Makers of wind turbine blades must measure large moulds quickly, from many sides, and again after each repair. Our customers buy robots from a catalogue. They want one six-axis industrial robot arm on a pedestal that carries a laser radar head, but is strong enough for heavy tooling when the measuring is done.

The arm works in a dusty hall, on two shifts, next to people who service it with ordinary tools. It must hold its pose when the power fails. The head must be electrically isolated from the arm, and customers run their own supply lines along the outside. The control cabinet stands apart. This is a middle-priced machine in its class: cost matters, but a stopped line costs the customer more. We expect to sell 3,000 a year.

| Need | Target or limit |
|---|---|
| Payload, head included | 165 kg |
| Payload's centre | 450 mm ahead of the wrist's bending axis, 200 mm off the last axis |
| Reach, base axis to wrist centre | 2,655 mm |
| Turn about the base | full circle, no blind sector, mechanical end stop |
| Elbow travel | at least 280° |
| Wrist bend, with the head fitted | at least ±110° |
| Speed | 100°/s on the first three axes, 150°/s on the wrist |
| Repeatability | ±0.1 mm |
| Mass without pedestal | at most 1,250 kg |
| Robot's foot above the floor | 350 to 450 mm |
| Contact with the floor | within 800 x 800 mm |
| Tool face | ISO 9409-1-125-6-M10 |
| Head (supplied) | 11 kg; four M10 and two 8 mm pins on a 100 mm circle; sweeps a radius of 114 mm |
| Supply | 400 V three-phase, 2.5 kW on average |
| Protection | IP54 |

**Design reasoning**

**What 165 kg asks of each axis**

I number the axes J1 (waist) to J6 (tool). The payload weighs 165 x 9.81 = 1,619 N. Its centre can lie √(450² + 200²) = 492 mm from the wrist centre, so J4 and J5 must hold 1,619 x 0.492 = 797 N m, and J6 1,619 x 0.2 = 324 N m.

For the reach I take 312 mm from waist to shoulder, a lower arm of 1,075 mm that leans 76° forward, and a forearm 1,280 mm long, set 225 mm above the elbow axis: 312 + 1,043 + 1,300 = 2,655 mm. The payload alone then puts 1,619 x (2.343 + 0.492) = 4.6 kN m on the shoulder. With the arm's own weight I estimate up to 9.6 kN m on J2 and 4.25 kN m on J3, to be tested.

**Carrying the shoulder with springs**

A 30 N m servo motor through a 192:1 reducer gives 30 x 192 x 0.85 = 4.9 kN m, half of what J2 needs. A drive of twice the size would be heavier and would draw current merely to stand still. A counterweight half a metre behind the shoulder would need about 5,660 / (9.81 x 0.5) = 1,150 kg, nearly the whole mass allowance. A gas cylinder is compact but loses its charge.

So three nested coil springs sit in a can that swings behind the shoulder. Its rod pulls on a pin 185 mm from the J2 axis. The pull rises from 18 kN upright to 30.7 kN at full lean, where the lever is 184 mm: 30.7 x 0.184 = 5.7 kN m. By my estimate J2's drive keeps 4.4 kN m at most, or 4.75 kN m reaching over the back, against 4.89 rated. That last margin is thin.

**An elbow that folds over backwards**

A parallel link would let the J3 motor sit low on the turret, but a four-bar link reaches its dead centre before 180°, and the brief asks for 280°. I put motor and reducer on the elbow, on one axis. Their 80 kg cost J2 80 x 9.81 x 1.04 = 820 N m, which the springs cover. J3 gives 30 x 185 x 0.85 = 4.7 kN m. The lower arm stands on one side only, so the forearm can swing past it.

**Motors at the elbow, gears in the wrist**

Two 8 kg motors at the wrist would add 16 x 9.81 x 1.2 = 188 N m to J3, out of a margin of 460, and would make the wrist bulky. Instead all three wrist motors sit above the elbow and drive three concentric shafts through the forearm.

The pinions have 30 teeth and the wheels 70, 65 and 60. The centre distances step from 100 to 95 to 90 mm, so each pinion slides past the wheels behind its own. The overall ratios are 133, 133 and 90. J4 and J5 give about 8 x 133 x 0.88 = 940 N m; J6 is held to its reducer's 490. The J6 drive passes the bend axis through mitre gears and three spur gears in the fork's left arm. The mitres have straight milled teeth: simple to make, but noisier than spiral ones.

**A full circle that still has an end**

A fixed stop has its own width and cannot allow 360°. A dog under the turret therefore tips a swinging lever in the base to the end of its slot, and J1 stops at about 186.5° either way; the controller ends travel at 185°.

J1 carries no weight, only acceleration. Its motor stands 150 mm beside the axis and drives 24:96 teeth and a hollow 35:1 reducer, which leaves the middle free for cables. Each tooth is thinned by 0.05 mm, so a pair has 0.1 mm of play at 120 mm radius: 0.1 / 120 / 35 x 2,655 = 0.06 mm at full reach, or ±0.03 mm.

**Iron low down, aluminium far out**

Base, turret, lower arm, elbow housing and fork are ductile iron, which is stiff, damps well and takes threads. Forearm and wrist housing are A356 aluminium in the T6 state, since their weight hangs on J2 and J3. The fork's does too, which is the price of its stiffness. The forearm tube is 144 mm across with 10 mm walls. The payload bends it with 1,619 x 1.387 = 2.25 kN m at the start of the tube, and 2.25 x 10⁶ / 132,000 = 17 MPa is low beside the alloy's fatigue strength of about 60 MPa; stiffness governs.

At 3,000 a year, sand patterns and core boxes pay. They ask for 1.5° of draft, 3 mm of stock on machined faces and rooms that a core can leave. Spur gears are hobbed from 16MnCr5, case-hardened and ground. Flat covers and cable brackets are laser-cut, with no tooling. The encoder caps, 9,000 a year in each of two sizes, justify moulds.

Motors with spring brakes, cycloidal reducers, bearings, seals, connectors and the head are bought.

**Twelve cables, three moving joints**

Each motor has one power and one encoder cable. The harness makes a wide turn in the base, rises through a lined pipe with 77 mm clear, bends across J2 at the open hub, climbs inside the lower arm and rolls round the J3 reducer. I estimate a bend radius of only 46 mm there, where 94 is advisable, so this loop needs a flex test and a replacement interval. The forearm's earth runs in the same cables, so their wear could leave it live: the loop's clamps must move until it bends at 94 mm or more; the room this takes beside the elbow has to be worked out. No wire runs inside the wrist. The head's lead is clamped on its bracket and ends there; the customer's lines take it on, over threaded pads on wrist and forearm.

**Hanging the head**

A bent 10 mm bracket carries the head 140 mm ahead of the adapter, which leaves 140 - 10 - 114 = 16 mm between its sweep and the bracket, and about 8 mm at the heads of the bracket's screws. A 2 mm laminate disc, laminate pins and collars under the bolts isolate it.

**Assembly and service**

The waist is built up first, lifted onto the pedestal and bolted down. The shoulder drive, lower arm and balancer follow; the springs are closed in a guarded press. Then come elbow, shafts, forearm and the complete wrist. The wrist motors go in after the wrist, because the wheels must be turned by hand until the shafts' keys enter. The harness follows, then the head and the connector box. Gear rooms have grease nipples and drains, and the cells that back up the encoders sit behind a cap with two screws. The balancer's cover holds back 18 kN or more, and so does the rod's screw behind the rear lid, so cover and lid have shear-head screws, which ordinary tools can't undo. A screwed joint between the rod and its eye would lie open to a spanner, so the two are friction-welded. A worn balancer is exchanged whole; how to take the pull off its pins has to be worked out.

**Against the brief**

- Payload and its centre: met statically on the wrist; 797 of 940 N m on J4 and J5, which leaves 143 for the wrist's own weight, and 324 of 490 on J6. J2 and J3 rest on estimates, J2 with only 4.89 - 4.75 = 0.14 kN m to spare, so the weights must be worked out from the model before release; both axes and the tilting loads on the reducers are to be tested.
- Reach: met, 2,655 mm.
- Full circle with stop: the circle is met, ±185°; a crash bends the stop lever, and whether it still stops a loaded arm at full speed has to be worked out.
- Elbow travel: 312° with the lower arm 56° forward and the head turned aside to pass the pedestal, but 256° upright and 196° fully back. Missed there. With the lower arm 24° forward it is 256 + 24 = 280°: is that enough for the buyer?
- Wrist bend: met. The joint has ±125°; in the last 10° downward J6 must turn the head's bracket away from the forearm.
- Speed: met by the gearing, at 115°/s or more and 180°/s or more; acceleration under full load is to be tested.
- Repeatability: to be tested; the reducers' lost motion and the play of the wrist's gears come on top of the ±0.03 mm from J1's gears and have to be added up first.
- Mass: met, 1,090 kg; the pedestal adds 240.
- Foot height and floor contact: met, 400 mm and 700 x 700 mm.
- Tool face and head mounting: met, with six M10 on 125 mm round an 80 mm pilot, and four M10 and two 8 mm pins on 100 mm.
- Holding without power: a spring brake on each of the arm's six motors, to be tested. Their torque isn't specified yet; J2's must hold at least 4,750 / 192 = 25 N m.
- Isolation: to be tested; the heads of the flange screws end only 0.5 mm from the bracket, and a thicker adapter must widen that gap.
- Supply: 400 V motors; average power to be tested.
- IP54: intended for motors, plugs, connector box and gear rooms, and to be tested. The cable ways in base and lower arm are open and drain, so the whole arm misses it. They can't be closed, as the stop lever and the balancer's eye swing through slots into them, and the connector box is open to the base. A cover with rubber seals round the cables must part box and base, with all splices and stripped cable ends on the box's side, and be tested; it adds work in service, but the ways then hold only insulated cables and may stay open.
- Two shifts: not shown; the life of springs, gears and reducers has to be worked out.
- Cost: not costed.

The model that follows has no means yet to take the pull off the balancer's pins, no wider cable loop, no cover behind the connector box and no thicker adapter. These four, the brakes' missing torque and the sums still to be worked out hold up its release; the elbow waits only for the buyer's answer.

design.py (build123d, millimetres) builds the pieces and their assembly, and ends with product, the parts list, where each made piece names the folder of its shop programs. Its other words: bodies: what moves as one, the first standing still; joins: how the copies of a body hold; joints: a tree, each at 0 in the pose drawn; stops: copies that meet at the end of a range; loops: pins that close a linkage; couples: gears, screws, belts and cables; followers: pushed along until they touch; springs: their two ends; order: each copy with the way it comes from, and how far; show: about six seconds of the product at work; stands: false if it is held, hung or bolted down; mounted: what a wall, door or bench holds; pushed: stays until it is moved on; carries: the load of its use; yearly: how many are made in a year; spec: the ratings, loads, sizes and flows of such a product; drives: what moves each axis; tools: tool points with their payload; harnesses: wires and cables with their ends, holds and runs, cut to length; tolerances: datums, sizes and fits that matter, by piece. Part 1 of 4:

FILE: design.py
"""Six-axis industrial arm, 165 kg payload and 2655 mm reach, on a pedestal, with a laser radar head."""

from collections import defaultdict, namedtuple
from contextlib import contextmanager
from functools import cache
from math import acos, atan2, cos, degrees, hypot, pi, radians, sin, sqrt, tan

from build123d import *


# ======== How sizes are written ========
# In each link X is forward, Y to the robot's left and Z up. Outlines are corners (x, y) or (x, y, radius).
Round = namedtuple("Round", "outer inner", defaults=[()])  # a turned piece: (r, z) along its outside and its bore
Setup = namedtuple("Setup", "name plane cuts")  # what is machined from one side, in that plane's coordinates
Seat = namedtuple("Seat", "name d z top core at lead", defaults=[0, (0, 0), 0])  # round, from top down to z, about a cored hole
Pad = namedtuple("Pad", "name x0 y0 x1 y1 z")  # a faced rectangle
Rim = namedtuple("Rim", "name corners z size")  # the broken edge round a face
Holes = namedtuple("Holes", "kind spots z d depth drill drill_depth")
Bolts = namedtuple("Bolts", "spots d length depth")  # depth: of the thread that takes them
Gear = namedtuple("Gear", "module teeth z0 z1")
Mitre = namedtuple("Mitre", "module teeth face front back")  # front, back: the flat faces, from the apex
Key = namedtuple("Key", "w h length sunk")  # DIN 6885 A
Race = namedtuple("Race", "bore outside width")
Angle = namedtuple("Angle", "t width foot leg corner foot_holes leg_holes")  # lengths from the outside of the bend
Plate = namedtuple("Plate", "t corners holes")
Socket = namedtuple("Socket", "spot cut flange screws")  # a rectangular connector housing
Motor = namedtuple("Motor", "size frame length flange pilot bolts shaft reach key boss race seal grams rating")
Reducer = namedtuple("Reducer", "axis flange thick spigot deep body carrier face bore case out dowel seals ratio grams rating")

pitches = {3: 0.5, 4: 0.7, 5: 0.8, 6: 1, 8: 1.25, 10: 1.5, 12: 1.75, 16: 2, 20: 2.5}
tap_drills = {3: 2.5, 4: 3.3, 5: 4.2, 6: 5, 8: 6.8, 10: 8.5, 12: 10.2, 16: 14, 20: 17.5}
clearances = {3: 3.4, 4: 4.5, 5: 5.5, 6: 6.6, 8: 9, 10: 11, 12: 13.5, 16: 17.5, 20: 22}
screw_heads = {3: (5.5, 2.5), 4: (7, 3), 5: (8.5, 4), 6: (10, 5), 8: (13, 6), 10: (16, 8), 12: (18, 10), 16: (24, 14), 20: (30, 17)}  # ISO 4762: head, key
washers = {8: Race(8.4, 16, 1.6), 10: Race(10.5, 20, 2), 12: Race(13, 24, 2.5), 20: Race(21, 37, 3)}  # ISO 7089, 300 HV
ways = {"up": (0, 0, 1), "down": (0, 0, -1), "left": (0, 1, 0), "right": (0, -1, 0), "front": (1, 0, 0), "rear": (-1, 0, 0)}


def facing(way, x=0, y=0, z=0):
    return Plane((x, y, z), x_dir=(0, 1, 0) if way in ("front", "rear") else (1, 0, 0), z_dir=ways[way])


def polar(r, angle, at=(0, 0)):
    return at[0] + r * cos(radians(angle)), at[1] + r * sin(radians(angle))


def circle_of(count, across, start=None, at=(0, 0)):
    return tuple(polar(across / 2, (180 / count if start is None else start) + k * 360 / count, at) for k in range(count))


def grid(xs, ys):
    return tuple((x, y) for x in xs for y in ys)


def oblong(x0, y0, x1, y1, r=0):
    return [(x0, y0, r), (x1, y0, r), (x1, y1, r), (x0, y1, r)]


def centred(w, h, r=0, at=(0, 0)):
    return oblong(at[0] - w / 2, at[1] - h / 2, at[0] + w / 2, at[1] + h / 2, r)


def regular(count, flats, r=0):
    return [(*p, r) for p in circle_of(count, flats / cos(pi / count))]


def swung(corners, angle):
    return [(*polar(hypot(x, y), degrees(atan2(y, x)) + angle), *r) for x, y, *r in corners]


def mirrored(corners):
    return [(x, -y, *r) for x, y, *r in corners]


def stepped(z, *steps, lead=0.5, inside=False):
    """The (r, z) line of a shaft or bore that starts at z and runs through steps (diameter, to z), with a lead-in on each edge."""
    line, cut = [], lead if inside else -lead
    for k, (d, end) in enumerate(steps):
        first, last = (not 0 <= n < len(steps) or (steps[n][0] - d) / cut > 2 for n in (k - 1, k + 1))
        line += [(d / 2 + cut, z), (d / 2, z + lead)] if first else [(d / 2, z)]
        line += [(d / 2, end - lead), (d / 2 + cut, end)] if last else [(d / 2, end)]
        z = end
    return line


def bored(z, *steps):
    return stepped(z, *steps, inside=True)


def tapped(spots, z, d, depth, through=None):
    return Holes("tap", spots, z, d, depth, tap_drills[d], through or depth + 1.6 * pitches[d])


def drilled(spots, z, d, depth):
    return Holes("drill", spots, z, d, depth, d, depth)


def cleared(spots, z, screw, depth):
    return drilled(spots, z, clearances[screw], depth)


def reamed(spots, z, d, depth):
    return Holes("ream", spots, z, d, depth, d - (0.15 if d <= 12 else 0.25), depth + 0.6)


def sunk(spots, z, d, depth):
    return Holes("counterbore", spots, z, d, depth, d, depth)


def rim(name, d, z, at=(0, 0)):
    return Rim(name, centred(d, d, d / 2, at), z, edge_break)


def threads_for(bolts, z):
    return tapped(bolts.spots, z, bolts.d, bolts.depth)


def mitre_point(gear, height, toe=False):
    """(r, z) at that height above the pitch cone, at the heel or the toe."""
    r = gear.module * gear.teeth / 2
    share = 1 - toe * gear.face / (r * sqrt(2))
    return share * (r + height / sqrt(2)), share * (r - height / sqrt(2))


def mitre_blank(gear, *hub):
    tip, root = mitre_addendum * gear.module, -mitre_dedendum * gear.module
    toe, heel = mitre_point(gear, tip, True), mitre_point(gear, tip)
    return [(toe[0] * gear.front / toe[1], gear.front), heel, (heel[0], heel[1] + 1), (mitre_point(gear, root)[0], gear.back), (hub[0][0] / 2, gear.back), *stepped(gear.back, *hub)[2:]]


# ======== Axes ========
shoulder_x, shoulder_z, arm_length, elbow_rise, forearm_length, wrist_length = 312, 670, 1075, 225, 1280, 215
arm_lean, elbow_drop = -38, 52
waist_range, lean_range, drop_range, roll_range, bend_range = 185, (-60, 76), (-236, 76), 360, 125

# ======== Fits ========
cast_draft, forge_draft, stock, lead_in = 1.5, 5, 3, 0.8  # degrees on castings and forgings; machining stock; chamfer on bores
edge_break, plate_break = 1, 2  # chamfers round the machined faces of castings, and round flame-cut plates
play, spigot_play, tight, sleeve_fit, pin_fit = 0.04, 0.16, 0.09, 0.05, 0.03  # on the shaft: sliding or a pilot (H7/h7), a cover's spigot, a pressed bush, sleeve and pin
pin_position = 0.02  # the zone of a reamed hole, where two round pins share a load
diamond_fit = 0.04  # the interference of a diamond pin, which is held by half its length only
diamond_land, diamond_width = 0.125, 0.6  # of a diamond pin's diameter: with its play, it takes up 0.16 either way between two locating holes
hub_fit, race_fit, hub_swell = 0.012, 0.01, 0.007  # under a keyed hub; the one pressed ring of a bearing, whose clearance is C3; how much a pressed hub grows
journal_fit = race_fit - hub_swell  # under a bearing on such a hub
ring_play, shim_t = 0.02, 0.5  # the other ring slides (G6); shims are picked from 0.3 to 0.8 to set a mitre pair's backlash
bush_closes = 0.07  # a bush's bore is turned so much larger, and loses it as it is pressed in
backlash, pressure_angle, mitre_addendum, mitre_dedendum = 0.02, 20, 0.85, 1.15  # each tooth is thinned by so much of its module
squeeze, end_gap = 0.22, 0.1  # of an O-ring's cord; under a reducer's spigot
gasket_t, gasket_seated = 1, 0.8
tooling_d, grease_d, access_d = 8, 8, 16  # holes that hold a casting on the machine; grease ports; the key's way to a draw bolt

# ======== Bought units ========
races = {"6002": Race(15, 32, 9), "6005": Race(25, 47, 12), "6008": Race(40, 68, 15), "6010": Race(50, 80, 16), "6013": Race(65, 100, 18),
         "6824": Race(120, 150, 16), "6904": Race(20, 37, 9), "6905": Race(25, 42, 9), "16010": Race(50, 80, 10)}
small_key, gear_key, tube_key = Key(5, 5, 18, 3), Key(5, 5, 14, 3), Key(8, 7, 22, 4)
key_fit = 0.03  # a seat is P9, so much narrower than its key
large = Motor("Large", 174, 212, 18, 114.3, Bolts(circle_of(4, 200), 12, 35, 20), 35, 55, Key(10, 8, 36, 5), 72, Race(40, 80, 18), (124.4, 3.1), 23000,
              "AC servo motor 400 V 5.5 kW at 3000 rpm, 30 N m stall, to 4000 rpm, with shaft seal, 90 V spring brake, absolute code disc and turn magnet")
small = Motor("Small", 130, 150, 12, 110, Bolts(circle_of(4, 145), 8, 25, 15), 24, 39, Key(8, 7, 22, 4), 60, Race(30, 62, 16), (114.4, 3.1), 8000,
              "AC servo motor 400 V 2.5 kW, 8 N m stall, to 4000 rpm, with shaft seal, 90 V spring brake, absolute code disc and turn magnet")
motor_pilot, motor_collar, motor_wall, motor_shield, brake_length, stub_d = 5, 7, 9, 24, 28, 10
power_socket_d, power_socket_out, power_socket_back = 26, 16, 28  # M23
nose_thread, nose_length = (10, 1.25), 14  # the small motors' shaft end
disc_d, disc_z, board_z, board_t, turn_magnet = 44, 5.4, 9, 1.6, Race(stub_d, 22, 3)  # encoder; the magnet has two poles, across its diameter
board_corners, board_posts = [(-32, -25, 4), (42, -25, 4), (56, -9, 4), (56, 9, 4), (42, 25, 4), (-32, 25, 4)], ((-27, 0), (34, -19), (34, 19))
signal_socket_x, signal_socket_d, signal_socket_top = 46, 12, 34  # M12
socket_collar, socket_collar_t, socket_insert_d = 20, 3, 9.5  # its shell is screwed to the cap, and its insert, on the board, floats in the shell
cap_height, cap_crown, cap_wall, cap_post_d, cap_post_inset = 20, 48, 2.5, 8.5, 7.5
cap_root = cap_wall / 2  # the fillet at the foot of the crown
cap_window, socket_seal, cap_ceiling = centred(90, 90, 30), (13, 1.5), gasket_seated + cap_height - cap_wall

j4_groups = tuple(polar(73, side + 13 * (k - 4.5)) for side in (90, 270) for k in range(10))
j5_groups = tuple(polar(58, side * angle) for side in (1, -1) for angle in (25, 55, 85, 115))
j6_corners = grid((-72, 72), (-55, 55)) + grid((-55, 55), (-72, 72))
# The reducers are built to the arm maker's order: torques are those of the catalogue sizes
rv1 = Reducer("J1", 460, 33, 400, 25, 66, 300, 81, 130, Bolts(circle_of(24, 432), 12, 55, 25), Bolts(circle_of(18, 250), 16, 50, 28), (125, 12), ((380, 5.7), (199.3, 5.7)), 35, 80000, "hollow, size 320C, 3136 N m")
rv2 = Reducer("J2", 370, 38, 324, 45, 62, 280, 74, 56, Bolts(circle_of(24, 348), 12, 60, 25), Bolts(circle_of(18, 236), 16, 50, 28), (118, 12), ((299.3, 5.7), (189.3, 5.7)), 192, 66000, "size 500, wide flange, 4900 N m")
rv3 = Reducer("J3", 325, 33, 280, 45, 58, 245, 74, 56, Bolts(circle_of(16, 304), 12, 55, 25), Bolts(circle_of(14, 204), 16, 50, 28), (102, 12), ((259.3, 5.7), (159.3, 5.7)), 185, 57000, "size 500N, 4900 N m")
rv4 = Reducer("J4", 222, 22, 190, 14, 45, 164, 62, 54, Bolts(circle_of(16, 206), 8, 45, 23), Bolts(j4_groups, 8, 50, 16), (73, 8), ((177.4, 3.53), (124.4, 3.1)), 57, 13000, "hollow, size 100N, 1000 N m")
rv5 = Reducer("J5", 216, 22, 170, 20, 55, 140, 70, 58, Bolts(circle_of(12, 196), 8, 30, 20), Bolts(j5_groups, 10, 100, 26), (58, 8), ((174, 2.62), (130, 2.5)), 61.5, 12500, "size 100N, through bolts, 1000 N m")
rv6 = Reducer("J6", 168, 24, 128, 10, 37, 114, 42, 30, Bolts(j6_corners, 10, 40, 19), Bolts(circle_of(12, 98), 8, 20, 16), (49, 6), ((119, 2), (80, 2)), 45, 6500, "size 50N, square flange, 490 N m")
j6_clip, j6_nose_d, dowel_length = 22, 150, {6: 16, 8: 16, 10: 20, 12: 24, 16: 50, 20: 80}
input_races = {"J5": (("6008", -17), ("6010", 58)), "J6": (("6905", -10), ("6904", 31))}  # two bearings in the carrier hold the input gear and its mitre: size and z
input_room, j5_grease_ways = 1, circle_of(3, 90)  # round an input gear that runs in two bearings or on its motor's shaft; from the cover to the mitres


def case_seat(rv, z, across, core):
    """The face, pilot bore and threads that take a reducer's case."""
    cored, floor = rv.spigot - 2 * stock, z - rv.deep - end_gap
    return [Seat(f"{rv.axis} reducer face", across, z, z + 1.5 * stock, cored), Seat(f"{rv.axis} reducer pilot", rv.spigot, floor, z, cored, lead=lead_in),
            Seat(f"{rv.axis} reducer floor", rv.spigot - 20, floor, floor + 1.5 * stock, core), threads_for(rv.case, z)]


def carrier_seat(rv, z, top, core):
    """The pilot recess and dowel hole that take a reducer's carrier."""
    x, d = rv.dowel
    return [Seat(f"{rv.axis} carrier pilot", rv.carrier, z, top, core, lead=lead_in), reamed([(x, 0)], z, d, dowel_length[d] / 2 + 1)]


# ======== Pedestal and base ========
base_x, base_y, foot_t, base_top, base_wall, base_parting = 340, 305, 30, 215, 13, 4
anchors = grid((-232, -175, 175, 232), (-268, 268))
pedestal_height, column_w, column_wall, column_r = 400, 300, 10, 20
pedestal_tooling = drilled(grid((-110, 110), (-110, 110)), 30, tooling_d, 30)  # inside the column
top_plate = Plate(30, centred(2 * base_x, 2 * base_y, 20), [tapped(anchors, 30, 20, 30), drilled([(0, 0)], 30, 120, 30), pedestal_tooling])
floor_plate = Plate(30, centred(700, 700, 30), [drilled(grid((-300, 300), (-300, -100, 100, 300)), 30, 22, 30), pedestal_tooling])  # for eight M20 anchors
top_plate_sides = [Setup(name, plane, [Rim("outline", top_plate.corners, 0, plate_break)]) for name, plane in (("top", facing("up", z=top_plate.t)), ("underside", facing("down")))]
floor_plate_side = Setup("top", facing("up", z=floor_plate.t), [Rim("outline", floor_plate.corners, 0, plate_break)])
drum_d, tunnel_y, end_wall_x, end_wall_y, end_wall_top, cheek_x, cheek_top = 476, 150, 272, 270, 208, 122, 165
base_blocks = [(centred(drum_d, drum_d, drum_d / 2), base_top - 3), (centred(2 * base_x - 30, 2 * tunnel_y, 20), end_wall_top - 3), (centred(2 * cheek_x, 2 * base_y - 4, 22), cheek_top),
               (oblong(end_wall_x, -end_wall_y, base_x - 2, end_wall_y, 22), end_wall_top), (oblong(2 - base_x, -end_wall_y, -end_wall_x, end_wall_y, 22), end_wall_top)]
foot_pads = [(sx * 238, sy * 248) for sx in (1, -1) for sy in (1, -1)]
foot_pad_w, foot_pad_h = 190, 104
skirt_d, skirt_top, skirt_slope = 536, 175, 14.5
# J1 stop: the turret's dog tips a lever in the left cheek to the end of its slot, and stops at 186.5 degrees either way. The drive's peak is 31 kN on it; a crash bends it
lever_y, lever_z, lever_tilt, lever_half, lever_pin_d, lever_gap, lever_roof = 240, 45, 20, 28, 20, 0.9, 140
stop_lever = Plate(25, [(-lever_half, -lever_half, lever_half), (lever_half, -lever_half, lever_half), (lever_half, 146, 60), (13, 219, 12), (-13, 219, 12), (-lever_half, 146, 60)], [drilled([(0, 0)], 25, lever_pin_d + 0.25, 25)])
lever_room = (lever_y - lever_gap, lever_y + stop_lever.t + lever_gap)
lever_slot = [((z - lever_z) * tan(radians(lever_tilt)) + lever_half / cos(radians(lever_tilt)), z) for z in (lever_roof, cheek_top)]
lever_rib = [(-32, 16, 20), (32, 16, 20), (90, lever_roof), (90, cheek_top), (-90, cheek_top), (-90, lever_roof)]
dog_y, dog_t, dog_foot, dog_screws, dog_dowels = -248, 30, 20, grid((-60, -36, 36, 60), (0,)), grid((-14, 14), (0,))
dog_corners = [(-75, 0), (-75, -dog_foot, 3), (-16, -dog_foot, 8), (-16, -62, 3), (16, -62, 3), (16, -dog_foot, 8), (75, -dog_foot, 3), (75, 0)]  # Y up, from the turret's underside
dog_grip = dog_foot - 12.5
dog_sides = [Setup("joint face", facing("left", z=dog_t / 2), [Pad("joint face", -88, -24, 88, 24, 0), reamed(dog_dowels, 0, 12, 13)]),
             Setup("screws", facing("right", z=dog_t / 2), [cleared(dog_screws, dog_foot, 12, dog_foot + 1), sunk(dog_screws, dog_foot, 20, dog_foot - dog_grip)])]
waist_z, deck_z, deck_hole = 288, 182, 150  # the J1 reducer's mounting face; the underside of the base's deck
panel_x, panel_z, panel_pad, base_window = -344, 108, (528, 188), (380, 136)
box_w, box_h, box_deep, box_lip, box_t = 470, 180, 62, 26, 2
box_screws = grid((-250, 250), (-60, 60))
box_land, box_land_t = oblong(244, -80, 262, 80, 4), 3.5  # the lips are screwed down on two lands, which leave the gasket 70% of its thickness
box_gasket, box_gasket_window = Plate(5, centred(484, panel_pad[1], 6), []), centred(444, 152, 10)  # closed-cell EPDM
option_spots, port_spots, earth_spot, base_earths = ((-140, -32), (-195, -32)), ((-140, 55), (-195, 55)), (170, 55), grid((208,), (-20, 30))
signal_socket = Socket((108, -10), (35, 82), (44, 113), grid((-16, 16), (-51.5, 51.5)))  # size 16B
power_socket = Socket((42, -5), (35, 108), (44, 140), grid((-16, 16), (-65, 65)))  # size 24B
socket_out, box_seam = 29, 0.5
option_cut, option_flange, option_screws = (30, 50), (42, 76), ((0, -32), (0, 32))
blanking_plate = Plate(2, centred(*option_flange, 4), [cleared(option_screws, 2, 4, 2)])
blanking_gasket = blanking_plate._replace(t=gasket_t)
port_d, battery_spot, battery_w, battery_flange, battery_deep = 16, (-52, -5), 78, (96, 112), 66
battery_screws, battery_cap_screws, cell_spots, cell_d, cell_length = grid((-36, 36), (-48, 48)), ((0, -47), (0, 47)), grid((-18, 18), (-18, 18)), 33.2, 61.5  # IEC LR20
battery_threads = tapped(battery_cap_screws, 8, 4, 8, 8)
contact_room, contact_t = 1.5, 0.4  # each strip in the cap joins two cells, and presses on them
base_clamp_x, base_clamp_z, base_bracket_spots = -185, 75, grid((-205, -165), (-67,))
base_tooling = grid((-215, 215), (-178, 178))
base_sides = [
    Setup("underside", facing("down"), [*(Pad("foot", x - foot_pad_w / 2, y - foot_pad_h / 2, x + foot_pad_w / 2, y + foot_pad_h / 2, 0) for x, y in foot_pads),
                                       Seat("bolt land", 290, -deck_z, stock - deck_z, deck_hole), tapped([(x, -y) for x, y in base_bracket_spots], stock - deck_z, 8, 16)]),
    Setup("top", facing("up"), [Seat("deck", 350, base_top, base_top + stock, 290), *carrier_seat(rv1, waist_z - rv1.face, base_top, deck_hole), cleared(rv1.out.spots, waist_z - rv1.face, 16, 26),
                               *(Seat("bolt seat", 40, foot_t, foot_t + stock, at=spot) for spot in anchors), cleared(anchors, foot_t, 20, foot_t + 1), drilled(base_tooling, foot_t + 2, tooling_d, foot_t + 6)]),
    Setup("rear", facing("rear", panel_x, 0, panel_z), [tapped(box_screws, box_land_t, 6, 12), tapped(base_earths, 0, 6, 13)]),
    Setup("left", facing("left", z=lever_z), [reamed([(0, 0)], base_y - 3, lever_pin_d, dowel_length[lever_pin_d])])]

# ======== Turret ========
table_z, table_r, waist_r, gear_room_r, gear_room_z = 388, 305, 270, 186, 356
table_profile = [(0, waist_z - stock), (waist_r, waist_z - stock), (waist_r - 1, 308, 5), (236, 312, 6), (238, 332, 10), (table_r - 1, 364, 5), (table_r, table_z, 6), (0, table_z)]
table_pockets, table_pocket = (-21, -7, 7, 21), oblong(243, -19, 320, 19, 6)  # angles from the front
ring_r, ring_y0, ring_y1, ring_recess_r = 200, -80, 110, 162
j2_motor_y, j2_case_y = -25, 50
upright = [(112, table_z - 8), (280, table_z - 8), (330, 440, 60), (452, 535), (312, 600), (122, 640)]
upright_y, upright_room = (-72, 102), [(90, 402), (268, 402, 10), (305, 447, 10), (200, 480, 40), (135, 545), (90, 545)]
feed_post, feed_post_d = (212, -8), 56  # stands in that room, and feeds the ring from the table as the casting freezes
side_plate = [(-282, table_z - 8), (-135, table_z - 8), (-135, 585, 50), (20, 625, 60), (125, 600), (200, 700), (190, 815), (-335, 692, 30), (-385, 655, 20), (-380, 612, 20), (-282, 490, 40)]
side_plate_y, name_pad = (-34, 0), swung(oblong(60, 672, 150, 712, 5), 13)
tail = [(-150, -150), (-295, -60, 30), (-295, 40, 30), (-400, 200, 30), (-400, 340), (-215, 340), (-120, 270)]
tail_z, gusset, gusset_x = 338, [(-60, table_z - 8), (-175, table_z - 8), (-170, 430, 20), (-112, 545, 10), (-60, 545)], (138, 160)
stop_r, stop_angle, stop_w, stop_lug_y, buffer_d, buffer_h = 243, 42, 60, (5, 82), 40, 16  # the arm's block, forward of its centre line
stop_gap = stop_w / 2 + buffer_h + 2
stop_lug = [(170, stop_gap), (272, stop_gap, 6), (268, stop_gap + 28, 12), (100, stop_gap + 105)]
lug_web, lug_web_y = [(270, table_z - 6), (292, table_z - 6), (510, 479), (440, 530), (300, 470)], (32, 56)
ring_ribs, ring_rib = (54, 126, 234, 306), [(128, -18), (128, -26), (154, -72, 4), (166, -72), (166, -18)]
pipe_collar = [(62, table_z - 2), (62, table_z + 12, 2), (98, table_z + 12, 4), (100, table_z - 2)]
plate_lug = swung(oblong(-146, 740, -96, 764, 4), 13)
fork_pads, fork_pad_w, fork_pad_y, fork_pad_z = (-150, 150), 96, -282, (360, 398)  # for the transport brackets
j1_motor_y, j1_motor_z, motor_stand_d, motor_stand_top = -150, 436, 140, centred(large.frame - 2, large.frame - 2, 16)
pivot_x, pivot_z, balancer_y, pivot_boss_d, pivot_d, can_half = -340, 640, 182, 104, 45, 154
pivot_faces = (balancer_y - can_half - 1, balancer_y + can_half + 1)
pivot_grip, pivot_core, bracket_t = 64, 36, 38
pin_screws = circle_of(4, 70)
bracket_bolts, bracket_dowels = grid((-372, -330, -288, -246), (363, 445)), grid((-372, -246), (404,))  # friction holds 7000 N m, and the springs ask 3700
bracket_wall, bracket_wall_y, bracket_grip = oblong(-400, tail_z + 10, -215, 468, 12), (300, 340), 21
strap_z, strap_spots = 446, grid((-210, -165), (446,))
riser_angle, riser_r, riser_z = 47, 440, 490  # the clamp under the shoulder hub
riser_spots = tuple(swung(grid((275,), (-20, 20)), riser_angle))
turret_tooling, plate_tooling = circle_of(4, 570, 0)[1::2] + ((-250, 250), (250, -135)), ((-240, 540), (-210, 670), (60, 730))
j1_grease, j2_grease = ((-60, 130), (-120, -100)), ((0, 140), (0, -140))  # inlet and drain
lip_seal, lip_seal_z = Race(100, 120, 10), 374
buffer_planes = [Plane(Pos(shoulder_x, sum(stop_lug_y) / 2, shoulder_z) * Rot(0, stop_angle + lean, 0) * Pos(side * stop_gap, 0, stop_r) * Rot(0, -side * 90, 0)) for lean, side in zip(lean_range, (-1, 1))]
j1_race_z = 362  # the pinion's support bearing
on_pivot = (pivot_x - shoulder_x, pivot_z - shoulder_z)


def from_left(spots):
    """Places (X, Z) on the turret, as seen from its left about the shoulder."""
    return [(x - shoulder_x, shoulder_z - z) for x, z in spots]


turret_sides = [
    Setup("underside", facing("down"), [*case_seat(rv1, -waist_z, 544, 2 * gear_room_r), Seat("centre gear bearing", races["6824"].outside + ring_play, -gear_room_z - 16, -gear_room_z, 96, lead=lead_in),
                                       Seat("lip seal", lip_seal.outside, -lip_seal_z - lip_seal.width, -gear_room_z - 16, 96, lead=lead_in), Seat("bearing relief", 138, -gear_room_z - 17, -gear_room_z - 16, 110),
                                       Seat("pipe way", 106, -table_z - 1, -lip_seal_z, 96), rim("J1 reducer face", 2 * waist_r, -waist_z),
                                       tapped([(x, -dog_y) for x, _ in dog_screws], -waist_z, 12, 23, 24), reamed([(x, -dog_y) for x, _ in dog_dowels], -waist_z, 12, 12)]),
    Setup("top", facing("up", 0, j1_motor_y), [Pad("J1 motor face", -87, -87, 87, 87, j1_motor_z), Seat("J1 motor pilot", large.pilot, j1_motor_z - 6, j1_motor_z, 62, lead=lead_in),
                                              Seat("pinion bearing", races["6010"].outside + ring_play, j1_race_z, j1_motor_z - 6, 62, lead=lead_in), Seat("pinion way", 70, gear_room_z - 1, j1_race_z, 62),
                                              Rim("J1 motor face", motor_stand_top, j1_motor_z, edge_break), tapped(large.bolts.spots, j1_motor_z, 12, 25), tapped([(x, y - j1_motor_y) for x, y in riser_spots], table_z, 8, 16),
                                              tapped([(x, y - j1_motor_y) for x, y in j1_grease], table_z, grease_d, 12, 34), drilled([(x, y - j1_motor_y) for x, y in turret_tooling], table_z, tooling_d, 52)]),
    Setup("left", facing("left", shoulder_x, 0, shoulder_z), [*case_seat(rv2, j2_case_y, rv2.flange + 4, 100), Pad("bracket face", -406 - shoulder_x, shoulder_z - bracket_wall[2][1] - 6, -200 - shoulder_x, shoulder_z - tail_z + 6, pivot_faces[1]),
                                                             Seat("pivot boss", pivot_boss_d + 4, pivot_faces[0], pivot_faces[0] + stock, pivot_core, *from_left([(pivot_x, pivot_z)])),
                                                             tapped(from_left(bracket_bolts), pivot_faces[1], 16, 28), reamed(from_left(bracket_dowels), pivot_faces[1], 16, 25), sunk(from_left(bracket_dowels), pivot_faces[1], 16, 30.3)]),
    Setup("right", facing("right", shoulder_x, 0, shoulder_z), [Seat("J2 motor face", 244, -j2_motor_y, stock - j2_motor_y, 100), Seat("J2 motor pilot", large.pilot, -6, -j2_motor_y, 100, lead=lead_in), threads_for(large.bolts, -j2_motor_y),
                                                               Seat("pivot boss", pivot_boss_d - 8, pivot_grip - pivot_faces[0], pivot_grip - pivot_faces[0] + stock, pivot_core, on_pivot),
                                                               Seat("pivot bore", pivot_d, -pivot_faces[0] - 1, pivot_grip - pivot_faces[0], pivot_core, on_pivot, lead_in),
                                                               rim("pivot boss", pivot_boss_d - 10, pivot_grip - pivot_faces[0], on_pivot), tapped(circle_of(4, 70, at=on_pivot), pivot_grip - pivot_faces[0], 8, 16), tapped(j2_grease, -j2_motor_y - 4, grease_d, 12, 32)]),
    Setup("side plate", facing("right"), [tapped(strap_spots, -side_plate_y[0], 8, 16), drilled(plate_tooling, -side_plate_y[0], tooling_d, 36),
                                         tapped([(x + dx, sum(fork_pad_z) / 2) for x in fork_pads for dx in (-28, 0, 28)], -fork_pad_y, 12, 20)]),
    *(Setup("buffer", plane, [tapped([(0, 0)], 0, 8, 14)]) for plane in buffer_planes)]

# J1 gearing and cable pipe
centre_teeth, j1_pinion_teeth = Gear(2.5, 96, 323, 350), Gear(2.5, 24, 85, 114)
centre_bolts, centre_flange_d, centre_seat_z = Bolts(circle_of(6, 166), 8, 25, 11), 190, 326
centre_gear = Round(stepped(323, (245, 350), (128, gear_room_z), (120 + race_fit, gear_room_z + 16)), bored(323, (centre_flange_d, centre_seat_z), (106, gear_room_z + 16)))
centre_gear_side = Setup("top", facing("up"), [cleared(centre_bolts.spots, 350, 8, 25), sunk(centre_bolts.spots, 350, 15, 9)])
plate_seat = 105  # where the pinion plate bears
j1_pinion = Round(stepped(motor_collar, (49.5, 57), (50 + race_fit, j1_motor_z - j1_race_z), (53.5, 85), (65, 114)), bored(motor_collar, (large.shaft, plate_seat), (44.5, 114)))
pipe_screws, pipe_flange_t, pipe_seal = circle_of(4, 116), 8, (103, 2)
cable_pipe = Round(stepped(-pipe_flange_t, (129, 0), (100 - play, 189), lead=1), stepped(-pipe_flange_t, (88, 189), lead=2, inside=True))
liner_screws, liner_t = circle_of(4, 116, 0), 6
pipe_side = Setup("flange", facing("down"), [cleared(pipe_screws, pipe_flange_t, 6, pipe_flange_t + 1), tapped(liner_screws, pipe_flange_t, 4, pipe_flange_t)])
pipe_liner = [(40.8, -liner_t, 7.5), (67.9, -liner_t, 2), (68, -liner_t / 2), (67.9, 0), (65.2, 0), (65, -liner_t / 2, 1), (43.8, -liner_t / 2, 4.5), (41.8, 203, 1.4), (38.7, 203, 1.4)]  # the harness glides on its bell mouth

# ======== Lower arm ========
arm_parting, arm_wall, arm_corner = 256, 11, 22
arm_rows = [(60, -150, 150, 126, 272), (100, -123, 162, 126, 273), (140, -100, 172, 126, 274), (180, -82, 180, 125, 277), (220, -70, 186, 118, 282), (260, -63, 190, 105, 286),
            (300, -60, 192, 95, 291), (380, -58, 195, 91, 298), (460, -58, 195, 103, 303), (540, -58, 195, 123, 307),
            (620, -58, 195, 146, 310), (700, -58, 195, 170, 313), (780, -63, 194, 195, 315), (860, -80, 190, 222, 316), (940, -112, 184, 240, 316), (1020, -150, 172, 242, 316), (1080, -160, 160, 242, 316)]  # Z, X from, X to, Y from, Y to
arm_room_rows = [(70, -100, 130, 146, 268), (105, -93, 146, 146, 270), (140, -85, 160, 145, 272), (180, -76, 174, 141, 277), (220, -68, 184, 130, 282), (260, -63, 190, 111, 286),
                 *arm_rows[6:14], (880, -86, 189, 229, 316)]
shoulder_face, elbow_case_y, hub_floor = j2_case_y + rv2.face, 170, 26
elbow_face = elbow_case_y + rv3.face
shoulder_hub = [(0, 113), (158, 113), (160, 118), (196, 118, 4), (200, arm_parting), (199.5, 277, 8), (0, 277)]
elbow_hub_y = 320
elbow_hub = [(0, 233), (138, 233), (140, 238), (177.5, 238, 5), (178, arm_parting), (176, 318, 12), (154, 318), (152, elbow_hub_y + stock), (0, elbow_hub_y + stock)]
shoulder_recess_r, elbow_recess_r = 168, 128
crank_r, crank_boss_d, crank_face_y, eye_slot = 185, 96, 279, (-128, balancer_y - 25, balancer_y + 25)
stop_block, stop_block_y = swung(centred(stop_w + 4, stop_w + 4, 10, (0, stop_r)), -stop_angle), (-8, 192)
elbow_stop, elbow_stop_y = oblong(-52, 795, 52, 840, 10), 150
elbow_stop_room = oblong(-41, 806, 41, 829, 6)  # cored out from inside the beam
hub_clamp_z, hub_clamp_y = 148, 205
arm_earth = (55, -60)
arm_window, arm_pad_x, arm_pad_z, arm_pad_y = oblong(-110, 668, -30, 750, 16), -64, (585, 655), 222  # the cable's way out
hub_screws, arm_grease = circle_of(4, 282), ((0, 50), (0, -50))
hub_cover = Plate(2, centred(300, 300, 150), [cleared(hub_screws, 2, 6, 2)])
arm_pad = Plane((arm_pad_x + (arm_parting - arm_pad_y) * tan(radians(cast_draft)), arm_pad_y, 612), x_dir=(0, 0, 1), z_dir=(-cos(radians(cast_draft)), -sin(radians(cast_draft)), 0))
arm_sides = [
    Setup("shoulder seat", facing("right"), [Seat("hub land", 322, -116, -113, 270), *carrier_seat(rv2, -shoulder_face, -116, 148), Seat("crank pin bore", 40, -eye_slot[1] - 2, -117, 0, (-crank_r, 0)),
                                             cleared(rv2.out.spots, -shoulder_face, 16, hub_floor + 4)]),
    Setup("elbow seat", facing("right", z=arm_length), [Seat("hub land", 282, -236, -233, 235), *carrier_seat(rv3, -elbow_face, -236, 148), cleared(rv3.out.spots, -elbow_face, 16, hub_floor + 4)]),
    Setup("shoulder recess", facing("left"), [Seat("bolt land", 266, shoulder_face + hub_floor, shoulder_face + hub_floor + stock, 200), Seat("crank boss", crank_boss_d + 2, crank_face_y, crank_face_y + stock, 0, (-crank_r, 0)),
                                             Seat("crank pin bore", 40, eye_slot[2] - 2, crank_face_y, 0, (-crank_r, 0), lead_in), tapped(circle_of(4, 70, at=(-crank_r, 0)), crank_face_y, 8, 16),
                                             tapped(arm_grease, shoulder_face + hub_floor - 2, grease_d, 12, 38), tapped([(0, 0)], shoulder_face + hub_floor - 2, access_d, 21, 24),
                                             tapped(grid((-20, 20), (-hub_clamp_z,)), hub_clamp_y, 6, 14), tapped([arm_earth], shoulder_face + hub_floor - 2, 6, 13)]),
    Setup("elbow recess", facing("left", z=arm_length), [Seat("cover land", 310, elbow_hub_y, elbow_hub_y + 2 * stock, 2 * elbow_recess_r - 8), Seat("bolt land", 234, elbow_face + hub_floor, elbow_face + hub_floor + stock, 168),
                                                        tapped(hub_screws, elbow_hub_y, 6, 12), tapped(arm_grease, elbow_face + hub_floor - 2, grease_d, 12, 38), tapped([(0, 0)], elbow_face + hub_floor - 2, access_d, 21, 24)]),
    Setup("cable pad", arm_pad, [tapped(grid((0,), (-20, 20)), 0, 8, 16, 22)])]

# ======== Balancer: z runs along the rod from the trunnions; the inside is ========
can_r, can_rear, can_front, can_mouth, can_wall = 145, -205, 270, 240, 9
can_bolts, lid_screws = Bolts(circle_of(8, 265), 12, 40, 23), circle_of(4, 132)
can_lid = Plate(3, centred(152, 152, 76), [cleared(lid_screws, 3, 6, 3), drilled([(0, -40)], 3, 4, 3)])
Coil = namedtuple("Coil", "wire outside coils free step")  # step: how far forward of the outer spring it sits
# Hot-coiled, the middle one left-handed, ground, shot-peened and preset: together 18 kN upright and 30.7 kN at full lean, where they see 810 MPa at most (EN 13906-1, corrected) and are 25 mm short of solid
springs = {"Outer spring": Coil(23, 236, 7.75, 675, 0), "Middle spring": Coil(18, 182, 10.75, 705, 5), "Inner spring": Coil(14, 136, 14.25, 635, 10)}
spring_grade = "51CrV4, 1500 MPa"
spring_seat, disc_seat, guide_z, guide_length, wiper = 264, -18, (274, 325), 25, Race(45, 55, 7)  # two bushes with a grease room between them
wiper_z = guide_z[1] + guide_length
nose_z, guide_port = wiper_z + wiper.width, facing("rear", -42, 0, 318)
can_cover = Round([(119, spring_seat), ((can_mouth - spigot_play) / 2, spring_seat + 1), ((can_mouth - spigot_play) / 2, can_front),
                   (can_r - 1, can_front), (can_r, 271), (can_r, 289), (can_r - 1, 290), (112, 290), (42, 310), (40, nose_z - 1), (39, nose_z)],
                  bored(spring_seat, (184, spring_seat + 5), (138, guide_z[0]), (55, guide_z[0] + guide_length), (48, guide_z[1]), (55, nose_z)))
can_cover_sides = [Setup("front", facing("up"), [cleared(can_bolts.spots, 290, 12, 21)]), Setup("grease port", guide_port, [tapped([(0, 0)], 0, grease_d, 10, 20)])]
can_sides = [Setup(f"{way} trunnion", facing(way), [Seat("boss", 90, can_half, can_half + 2 * stock), Seat("bush bore", 55, 116, can_half, lead=lead_in)]) for way in ("left", "right")]
can_ends = [Setup("front", facing("up"), [threads_for(can_bolts, can_front)]), Setup("rear", facing("down"), [tapped(lid_screws, -can_rear, 6, 11, 20)])]
rod_d, rod_length, eye_reach, eye_d, eye_t = 45, 530, 85, 76, 44
rod_ends = [Setup("rear", facing("down"), [tapped([(0, 0)], 0, 20, 33)])]
crank_x, crank_z = polar(crank_r, 180 - arm_lean, (shoulder_x - pivot_x, shoulder_z - pivot_z))
eye_z = hypot(crank_x, crank_z)
rod_z = eye_z - eye_reach - rod_length
spring_length = round(spring_seat - rod_z - disc_seat, 2)
spring_disc = Round(stepped(-34, (232, disc_seat), (188, disc_seat + 5), (144, disc_seat + 10), (106, 4), lead=1), bored(-34, (50, -20), (21, 0), (rod_d + 0.5, 4)))  # unpinned, it lands on the can's end wall
rod_chrome = 0.015
guide_bush = Round(stepped(0, (55 + tight, guide_length)), bored(0, (rod_d + 2 * rod_chrome + bush_closes + play, guide_length)))
pivot_bush = Round(stepped(0, (55 + tight, 28)), bored(0, (pivot_d + bush_closes, 28)))
eye_bush = Round(stepped(0, (50 + tight, 48)), bored(0, (40 + bush_closes, 48)))
pin_head_d, pin_head_t, crank_tip_y = 90, 14, 130
pivot_pin = Round(stepped(-pivot_grip - 28, (pivot_d - 0.06, 0), (pin_head_d, pin_head_t), lead=1))
crank_pin = Round(stepped(crank_tip_y - crank_face_y, (40 - 0.06, 0), (pin_head_d, pin_head_t), lead=1))
pin_side = Setup("head", facing("up"), [cleared(pin_screws, pin_head_t, 8, pin_head_t + 1), sunk(pin_screws, pin_head_t, 15, 8)])


def grease_way(d, z):
    """Down a pin's axis, and out into its bush at z."""
    return [Setup("head", facing("up"), [tapped([(0, 0)], pin_head_t, grease_d, 12, 92)]), Setup("flank", facing("left", z=z), [drilled([(0, 0)], d / 2, 4, d / 2)])]


pivot_grease = grease_way(pivot_d, -pivot_grip - 11)
crank_grease = [*grease_way(40, balancer_y - crank_face_y), Setup("tip", facing("down"), [tapped([(0, 0)], crank_face_y - crank_tip_y, grease_d, 12, 74)])]
eye_corners = [(eye_d / 2, eye_d / 2, eye_d / 2), (-30, eye_d / 2, 30), (-55, 24, 30), (-eye_reach - stock, 24, 5), (-eye_reach - stock, -24, 5), (-55, -24, 30), (-30, -eye_d / 2, 30), (eye_d / 2, -eye_d / 2, eye_d / 2)]
eye_sides = [Setup("face", facing("up"), [Seat("bush bore", 50, -1, eye_t, lead=lead_in)]), Setup("shank", facing("rear", -eye_reach, 0, eye_t / 2), [Pad("shank face", -30, -28, 30, 28, 0)])]
bracket_corners = [(-58, 304, 8), (123, 304, 8), (123, 220, 40), (40, -56, 50), (-56, -56, 50)]  # from the pivot, y down
bracket_pocket = [(-37, 165, 14), (80, 165, 14), (50, 68, 14), (-35, 68, 14)]
bracket_holes, bracket_pins = ([(x - pivot_x, pivot_z - z) for x, z in spots] for spots in (bracket_bolts, bracket_dowels))
bracket_sides = [Setup("inner", facing("down"), [Pad("joint face", -64, -306, 129, 58, 0), Rim("joint face", mirrored(bracket_corners), 0, edge_break)]),
                 Setup("outer", facing("up"), [Seat("pivot boss", pivot_boss_d, pivot_grip, pivot_grip + 2 * stock), rim("pivot boss", pivot_boss_d - 12, pivot_grip), Seat("pivot bore", pivot_d, -1, pivot_grip, lead=lead_in), tapped(pin_screws, pivot_grip, 8, 16),
                                              cleared(bracket_holes, bracket_t, 16, bracket_t + 1), sunk(bracket_holes, bracket_t, 26, bracket_t - bracket_grip), reamed(bracket_pins, bracket_t, 16, bracket_t + 1)])]

# ======== Elbow housing ========
case_half, case_rear, case_front, case_room, case_wall = 142, 150, 268, (173, 242), 12
j3_motor_y, elbow_ring_r, elbow_ring_y = 62, 170, 132
elbow_drum = [(0, j3_motor_y - stock), (124, j3_motor_y - stock), (128, 84, 10), (152, 108, 10), (153, elbow_ring_y, 5), (elbow_ring_r - 1, elbow_ring_y, 5), (elbow_ring_r, elbow_case_y + stock), (0, elbow_case_y + stock)]
elbow_drum_room = [(0, 50), (50, 50), (50, 92), (112, 92, 8), (126, 112, 8), (126, 128), (137, 128), (137, 180), (0, 180)]
drum_ribs, drum_rib = range(90, 300, 30), [(120, 80), (134, 80, 4), (166, 120, 6), (166, 136), (145, 136), (140, 110)]
chin = [(108, 70, 8), (108, -122, 12), (178, -132, 14), (case_front - 2, -42, 14), (case_front - 2, 130), (case_rear + 4, 130), (case_rear + 4, 70, 6)]
chin_room = [(90, 58), (90, -110), (173, -119, 10), (case_front - 14, -37, 10), (case_front - 14, 70, 8), (170, 70, 6), (165, 58)]
chin_side_room = [(176, -40, 8), (case_front - 14, -30, 8), (case_front - 14, 68, 8), (176, 68, 8)]
chin_bevel, elbow_web = [(case_half - 2, -42), (case_half - 30, -140), (case_half + 10, -140), (case_half + 10, -42)], [(20, 120), (160, 60), (160, 222), (120, 218, 40)]
elbow_lug, elbow_lug_y = oblong(222, 2, 264, 88, 10), 166
wrist_motor_r = {"J6": 90, "J5": 95, "J4": 100}  # stepped, so that each pinion passes the wheels behind its own
wrist_motor_angles = {"J4": 45, "J5": 135, "J6": 225}  # about the forearm, from the left toward the top
wrist_motor_turns = {"J4": 90, "J5": 90, "J6": 180}  # where their sockets point
wrist_motor_spots = {axis: polar(wrist_motor_r[axis], angle) for axis, angle in wrist_motor_angles.items()}
wrist_motor_bolts = {axis: [polar(72.5, angle + turn, wrist_motor_spots[axis]) for turn in (-90, 0, 90)] for axis, angle in wrist_motor_angles.items()}
forearm_bolts, forearm_flange_r, forearm_pilot, forearm_dowel = Bolts(circle_of(12, 244, 0), 10, 40, 19), 140, 150, polar(122, 255)
forearm_seal, j3_grease = (forearm_pilot, 3), [(0, -102)]
service_holes = ((-78, 12), (-78, -26), (-38, -26))  # (Y, Z), for the user's equipment
rating_plate = Plate(0.8, centred(62, 86, 3, (20, 11)), [])
elbow_tooling, drum_tooling = grid((0, 40), (-185, -245)), tuple(polar(181, angle) for angle in (105, 225, 285))
rear_pad_x, rear_pad_spots, case_grease = -174, ((95, 0), (122, 0)), ((207, 320), (207, 130))
gear_race_x, gear_race_core = 160, 38
elbow_sides = [
    Setup("left", facing("left"), [*case_seat(rv3, elbow_case_y, 2 * elbow_ring_r + 4, 250), rim("J3 reducer face", 2 * elbow_ring_r, elbow_case_y), drilled(drum_tooling, elbow_case_y + stock, tooling_d, 76)]),
    Setup("right", facing("right"), [Pad("J3 motor face", -126, -126, 89, 126, -j3_motor_y), Seat("J3 motor pilot", large.pilot, -93, -j3_motor_y, 100, lead=lead_in), threads_for(large.bolts, -j3_motor_y), tapped(j3_grease, -j3_motor_y, grease_d, 12, 32),
                                    tapped(case_grease, case_half, grease_d, case_wall, case_wall + 4)]),
    Setup("front", facing("front", z=elbow_rise), [Seat("forearm face", 286, case_front, case_front + 2 * stock, 140), Seat("O-ring recess", forearm_pilot + 8, case_front - 2.3, case_front, 140),
                                                  Seat("forearm pilot", forearm_pilot, case_room[1] - 1, case_front - 2.3, 140, lead=0.4),
                                                  Seat("J6 wheel bearing", races["6005"].outside + ring_play, gear_race_x, case_room[0], gear_race_core, lead=lead_in),
                                                  rim("forearm face", 2 * forearm_flange_r + 2, case_front), threads_for(forearm_bolts, case_front), reamed([forearm_dowel], case_front, 10, 10),
                                                  tapped([(y, z - elbow_rise) for y, z in service_holes], case_front - 2, 16, case_wall, case_wall + 6), drilled(elbow_tooling, case_front - 2, tooling_d, 20)]),
    Setup("rear", facing("rear", z=elbow_rise), [cut for axis, spot in zip(wrist_motor_spots, mirrored(wrist_motor_spots.values())) for cut in (
        Pad(f"{axis} motor face", spot[0] - 68, spot[1] - 68, spot[0] + 68, spot[1] + 68, -case_rear), Seat(f"{axis} motor pilot", small.pilot, -case_rear - 6, -case_rear, 58, spot, lead_in),
        Seat(f"{axis} pinion way", races["6008"].outside + ring_play, -case_room[0] - 1, -case_rear - 6, 58, spot, lead_in), tapped(mirrored(wrist_motor_bolts[axis]), -case_rear, 8, small.bolts.depth))]),
    Setup("cable pad", facing("rear", rear_pad_x), [tapped(rear_pad_spots, 0, 8, 16)])]

# ======== Forearm and its shafts: z runs along J4 from the elbow ========
forearm_end, forearm_r, forearm_wall, forearm_flange_x = 1000, 72, 10, 288
forearm_profile = [(0, 260), (78, 260), (79, 266), (forearm_flange_r, 266), (forearm_flange_r, forearm_flange_x + 2), (96, forearm_flange_x + 2, 12), (84, 335, 60), (forearm_r, 385, 100),
                   (forearm_r, 925, 30), (88, 950, 20), (111, 968, 6), (111, forearm_end + 2), (0, forearm_end + 2)]
forearm_room = [(0, 192), (42, 192), (44, 255), (44, 302, 4), (70, 310, 8), (forearm_r - forearm_wall, 385, 60), (forearm_r - forearm_wall, 925, 8), (44, 935, 4), (44, 972), (80, 976, 4), (84, 990), (92, 990), (92, 1070), (0, 1070)]
forearm_pads, forearm_pad_y, front_race_x, bolt_land_r, bolt_land_w = (423, 594, 763), 78, 950, 111, 8
forearm_tooling, j4_grease_x = circle_of(4, 244), 979
stack_end, wave_washer = 290, Race(92, 99, 3)  # takes up the end float of the three wheels and their bearings
forearm_sides = [
    Setup("front", facing("up"), [*case_seat(rv4, forearm_end, 226, 160), rim("J4 reducer face", rv4.flange, forearm_end), Seat("input bearing", races["6013"].outside + ring_play, front_race_x, 973, 88, lead=lead_in)]),
    Setup("rear", facing("down"), [Seat("J4 wheel bearing", races["6013"].outside + ring_play, -stack_end - wave_washer.width, -262, 88, lead=lead_in), rim("flange", 2 * forearm_flange_r, -case_front),
                                  reamed(mirrored([forearm_dowel]), -case_front, 10, 11), cleared(forearm_bolts.spots, -case_front, 10, 24), drilled(forearm_tooling, -260, tooling_d, 36)]),
    Setup("pads", facing("left"), [tapped(grid((-22, 22), [-x for x in forearm_pads]), forearm_pad_y, 8, 10, 13)]),
    *(Setup("grease port", facing(way, z=j4_grease_x), [tapped([(0, 0)], rv4.flange / 2, grease_d, 12, 34)]) for way in ("left", "right"))]
forearm_land = Setup("bolt land", facing("up"), [rim("bolt land", 2 * forearm_flange_r, forearm_flange_x)])
forearm_spigot = [(0, 250), (0, 262), (74, 262), ((forearm_pilot - play) / 2, 263), ((forearm_pilot - play) / 2, case_front), (145, case_front), (145, 250)]

# The wrist's gear trains
pinion_count = 30
wheel_teeth = {axis: Gear(2, wrist_motor_r[axis] - pinion_count, z, z + 18) for axis, z in (("J6", 176), ("J5", 197), ("J4", 218))}
wheel_d = {axis: g.module * (g.teeth + 2) for axis, g in wheel_teeth.items()}
pinion_teeth = {axis: Gear(2, pinion_count, g.z0 - 1 - case_rear, g.z1 + 1 - case_rear) for axis, g in wheel_teeth.items()}
pinion_web = 40
pinions = {axis: Round(stepped(motor_collar, (40 + race_fit, 22), (46, g.z0), (64, g.z1)), bored(motor_collar, (small.shaft, pinion_web), (33, g.z1))) for axis, g in pinion_teeth.items()}
wheels = {"J6": Round(stepped(gear_race_x, (25 + journal_fit, 172), (30, 176), (wheel_d["J6"], 194), (30, 197), (25 + journal_fit, 209)), bored(gear_race_x, (15.5, 209))),
          "J5": Round(stepped(197, (wheel_d["J5"], 215), (58, 218), (50 + journal_fit, 246)), bored(197, (47 + ring_play, 209), (43, 212), (34.5, 246))),
          "J4": Round(stepped(218, (wheel_d["J4"], 236), (100, 241), (74, 272), (65 + journal_fit, stack_end)), bored(218, (80 + ring_play, 234), (62, 250), (49.5, stack_end)))}
Shaft = namedtuple("Shaft", "d bore z0 z1 ends end_length key keys")
shafts = {"J6": Shaft(16, 0, 161, 1258, 15.5, 48, small_key, (185, 1246)), "J5": Shaft(35, 23, 212, 1233, 34.5, 36, tube_key, (230, 1217)), "J4": Shaft(50, 38, 250, 975, 49.5, 42, tube_key, (270, 957))}
steady_d, steady_z = shafts["J5"].bore + 0.4, (shafts["J5"].z1 - 16, shafts["J5"].z1)  # a bush in the J5 shaft keeps the J6 shaft's tip on the axis while the wrist goes on
steady_bush = Round(stepped(steady_z[0], (steady_d + pin_fit, steady_z[1])), bored(steady_z[0], (shafts["J6"].ends + 0.15, steady_z[1])))
large_mitre, small_mitre = Mitre(4, 20, 15, 30, 46), Mitre(3, 17, 10, 18, 30)
j5_mitre = Round(mitre_blank(large_mitre, (58, 48), (50 + race_fit, 76)), [(27, large_mitre.front), (24, 34), *bored(34, (42 + ring_play, 43), (34.5, 76))])
j6_mitre = Round(mitre_blank(small_mitre, (29, 34), (25 + race_fit, 45)), bored(small_mitre.front, (15.5, 45)))
sleeve_y, fork_race_y, train_floor, train_step = (34, 86), 76, 88, 57
train_teeth = Gear(1.5, 38, 90, 102)
cross_shaft = Round(mitre_blank(small_mitre, (24, sleeve_y[0]), (20 + race_fit, sleeve_y[1] - 0.5), (16 - play / 2, 101.5)))
cross_key_y, cross_end = 93.5, Setup("end", facing("up"), [tapped([(0, 0)], 101.5, 6, 12)])
train_gear = Round(stepped(sleeve_y[1], (25, 90), (60, 102)), bored(sleeve_y[1], (16, 102)))
idler_gear = Round(stepped(90, (60, 102)), bored(90, (32 - race_fit, 99), (28, 102)))
idler_pin = Round(stepped(74, (12 + pin_fit, train_floor), (19, 90), (15 - ring_play, 98.5)))
idler_end = Setup("end", facing("up"), [tapped([(0, 0)], 98.5, 6, 12)])
sleeve_seat_y, cross_shim = 64, Race(58.4, 63, shim_t)  # the collar stops on its shim; the sleeve is pressed only between its two bearings
sleeve_nose, sleeve_grip_y = [(26.5, sleeve_y[0]), (28.5, 38), (28.5, 44.8)], 45
cross_sleeve = Round([*sleeve_nose, *stepped(sleeve_grip_y, (58 + sleeve_fit, sleeve_seat_y + shim_t), (cross_shim.outside, 68.5), (58.5, 70), (50 + race_fit, sleeve_y[1]))[1:]],
                     bored(sleeve_y[0], (37 + ring_play, 43), (32, 77), (37 + ring_play, sleeve_y[1])))

# The sleeve on the J5 axis is the fork's left trunnion. Warm aluminium lets go of a press fit, so its flange is screwed down on sealant, to 3.5 N m
trunnion_seat_y, trunnion_flange_y, trunnion_flange_d, trunnion_bolts = 57.5, 62, 78, Bolts(circle_of(6, 69), 4, 12, 9)
fork_seal, fork_seal_y = Race(55, 80, 8), fork_race_y - 0.5  # shuts the spur gears' room, and goes in packed with grease
trunnion_sleeve = Round([*sleeve_nose, *stepped(sleeve_grip_y, (58 + sleeve_fit, trunnion_seat_y + shim_t), (trunnion_flange_d, trunnion_flange_y), (fork_seal.bore, fork_race_y), (50 + race_fit, sleeve_y[1]))[1:]],
                        cross_sleeve.inner)
trunnion_side = Setup("flange", facing("up"), [cleared(trunnion_bolts.spots, trunnion_flange_y, trunnion_bolts.d, trunnion_flange_y - trunnion_seat_y)])
trunnion_shim = Plate(shim_t, centred(trunnion_flange_d, trunnion_flange_d, trunnion_flange_d / 2), [drilled([(0, 0)], shim_t, cross_shim.bore, shim_t), cleared(trunnion_bolts.spots, shim_t, trunnion_bolts.d, shim_t)])
cross_spacer = Round(stepped(43, (25, 77), lead=0.3), stepped(43, (20.2, 77), lead=0.3, inside=True))  # takes the end screw's pull past the balls
neck_x = forearm_length - forearm_end - rv4.face  # from the wrist centre back to the J4 carrier
neck_sleeve = Round(stepped(48, (88, 130), (90 + tight, neck_x - 6), (98, neck_x - 0.4)), bored(48, (80 + ring_play, 64), (74, neck_x - 0.4)))
neck_shim = Race(90.5, 98, shim_t)

keyways = {"J1 pinion": (large.key, large.shaft, motor_collar, plate_seat), "wrist pinion": (small.key, small.shaft, motor_collar, pinion_web), "J4 wheel": (tube_key, 49.5, 250, stack_end),
           "J5 wheel": (tube_key, 34.5, 212, 246), "J6 wheel": (small_key, 15.5, gear_race_x, 209), "J5 mitre": (tube_key, 34.5, 43, 76), "J6 mitre": (small_key, 15.5, small_mitre.front, 45),
           "train gear": (gear_key, 16, sleeve_y[1], 102)}  # key, bore, from, to

# ======== Wrist: about the wrist centre ========
wrist_flange_r, wrist_bolt_x, neck_r, knuckle_r, knuckle_y = 93, 182, 55, 76, (-56, sleeve_seat_y)
wrist_land_r = 64  # the bolts stand on an open land, faced from behind, and not in a groove
neck_profile = [(0, neck_x + 4 + stock), (wrist_flange_r, neck_x + 4 + stock), (wrist_flange_r - 1, wrist_bolt_x - 2, 4), (60.5, wrist_bolt_x - 2, 3), (neck_r, 140, 60), (neck_r, 20), (0, 20)]
wrist_pad, wrist_pad_y, wrist_pad_holes = oblong(-216, -48, -184, 48, 5), 98, ((-200, -36), (-200, 36))
j5_case_y, fork_ring_r, fork_ring_y, fork_arm_y, fork_front, fork_half = -122, 111, (-100, -62), (67, 112), 158, 84
fork_web = [(80, -14, 20), (131, -fork_half, 6), (fork_front + stock, -fork_half), (fork_front + stock, fork_half), (131, fork_half, 6), (80, 14, 20)]
fork_arm = [(-58, -54, 54), (fork_front - 2, -72, 4), (fork_front - 2, 72, 4), (-58, 54, 54)]
fork_cheek = [(40, -96), (140, -66), (140, 66), (40, 96)]
side_screws, cover_screws = ((-50, 0), *grid((0,), (-50, 50)), *grid((70,), (-50, 50)), *grid((135,), (-42, 42))), circle_of(6, 200, 0)
side_cover = Plate(4, [(-57, -54, 53), (fork_front - 4, -62, 20), (fork_front - 4, 62, 20), (-57, 54, 53)], [cleared(side_screws, 4, 5, 4)])
side_gasket = Plate(gasket_t, side_cover.corners, side_cover.holes)
gasket_window = [(-43, -45, 42), (149, -35, 32), (149, 35, 32), (-43, 45, 42)]
cover_r, cover_flange, cover_height, cover_wall = 107, 8, 50, 4
# Inlet and drain of the mitres' room, which also drains the J5 reducer, and of the spur gears' room: the boss's face and the hole's depth
mitre_ports = ((facing("left", -100, neck_r + 2), 14), (facing("down", 0, 18, -68), 25))
train_ports = ((facing("up", 108, 99, 72), 42), (facing("down", 16, 99, -64), 30))
port_boss_d, port_stock = 18, (0, 2)  # the nipple seals in its taper thread; the drain is spot-faced for its bolt's head
mitre_port_sides, train_port_sides = ([Setup("grease port", plane, [*[sunk([(0, 0)], over, port_boss_d + 2, over)] * bool(over), tapped([(0, 0)], 0, grease_d, 10, depth)]) for (plane, depth), over in zip(ports, port_stock)]
                                      for ports in (mitre_ports, train_ports))
wrist_sides = [
    Setup("flange", facing("rear"), [Seat("flange face", 190, neck_x + 4, neck_x + 4 + 2 * stock, 82), *carrier_seat(rv4, neck_x, neck_x + 4, 82), Seat("sleeve collar", 99, neck_x - 6 - shim_t, neck_x, 82),
                                    Seat("sleeve bore", 90, 126, neck_x - 6 - shim_t, 82, lead=lead_in), cleared(rv4.out.spots, neck_x, 8, neck_x - wrist_bolt_x + 1)]),
    Setup("right", facing("right"), [Seat("knuckle face", 2 * knuckle_r + 2, -knuckle_y[0], stock - knuckle_y[0], 90), *carrier_seat(rv5, -j5_case_y - rv5.face, -knuckle_y[0], 90), threads_for(rv5.out, -j5_case_y - rv5.face)]),
    Setup("left", facing("left"), [Seat("knuckle face", 100, knuckle_y[1], knuckle_y[1] + stock, 50), Seat("sleeve flange", trunnion_flange_d + 1, trunnion_seat_y, knuckle_y[1], 50),
                                  Seat("sleeve bore", 58, sleeve_y[0] - 2, trunnion_seat_y, 50, lead=lead_in), threads_for(trunnion_bolts, trunnion_seat_y)]),
    *(Setup(f"{way} pad", facing(way), [tapped(wrist_pad_holes, wrist_pad_y, 8, 9, 12)]) for way in ("left", "right")), *mitre_port_sides]
fork_grease, fork_tooling = ((124, -13), (124, 13)), tuple(polar(98, angle) for angle in (90, 180, 270))
fork_sides = [
    Setup("right", facing("right"), [Seat("ring face", 2 * fork_ring_r + 4, -fork_ring_y[0], 2 * stock - fork_ring_y[0], 162), Seat("J5 reducer pilot", rv5.spigot, -fork_ring_y[1] - 4, -fork_ring_y[0], 162, lead=lead_in),
                                    rim("ring face", 2 * fork_ring_r, -fork_ring_y[0]), threads_for(rv5.case, -fork_ring_y[0]), drilled(fork_tooling, -fork_ring_y[0], 6, 40)]),
    Setup("left", facing("left"), [Pad("cover face", -60, -74, fork_front, 74, fork_arm_y[1]), *(Seat("gear room", d, train_floor, fork_arm_y[1], core, (k * train_step, 0)) for k, (d, core) in enumerate(((84, 62), (68, 0), (68, 50)))),
                                  Seat("fork bearing and seal", races["16010"].outside + ring_play, fork_arm_y[0] - 1, train_floor, 62, lead=lead_in),
                                  Seat("sleeve collar", cross_shim.outside + 1, sleeve_seat_y, train_floor, 50, (2 * train_step, 0)), Rim("cover face", fork_arm, fork_arm_y[1], edge_break),
                                  Seat("sleeve bore", 58, sleeve_y[0], sleeve_seat_y, 50, (2 * train_step, 0), lead_in), reamed([(train_step, 0)], train_floor, 12, 15), tapped(side_screws, fork_arm_y[1], 5, 10)]),
    Setup("front", facing("front"), [Pad("J6 reducer face", -fork_half - 2, -fork_half - 2, fork_half + 2, fork_half + 2, fork_front),
                                     Seat("J6 reducer pilot", rv6.spigot, fork_front - rv6.deep - end_gap, fork_front, 58, lead=lead_in), threads_for(rv6.case, fork_front)]),
    Setup("grease ports", facing("right"), [tapped(fork_grease, 90, grease_d, 12, 66)]), *train_port_sides]

cover_side, cover_threads = Setup("outside", facing("up"), [cleared(cover_screws, cover_flange, 6, cover_flange + 1), tapped([(0, 0)], cover_height, grease_d, cover_wall, cover_wall + 4)]), tapped(cover_screws, 0, 6, 14)


# The reducers' input gears, as they are sold with them
def coaxial_input(rv, motor_z):
    z = motor_z + motor_collar
    return Round(stepped(z, (rv.bore, 4.1), (rv.bore + 4, 9.9), (rv.bore, 14), (40, 45)), bored(z, (large.shaft, motor_z + large.reach + 2), (clearances[12], motor_z + draw_seat), (21, 45)))


draw_thread, draw_seat, draw_length = tapped([(0, 0)], large.reach, 12, 24), 109, 70
pinion_plate = Round(stepped(plate_seat - 10, (large.shaft - spigot_play, plate_seat), (44, draw_seat)), bored(plate_seat - 10, (13, draw_seat)))  # bridges the J1 pinion's bore under its draw bolt
j2_gap, j3_gap = j2_motor_y - j2_case_y, j3_motor_y - elbow_case_y
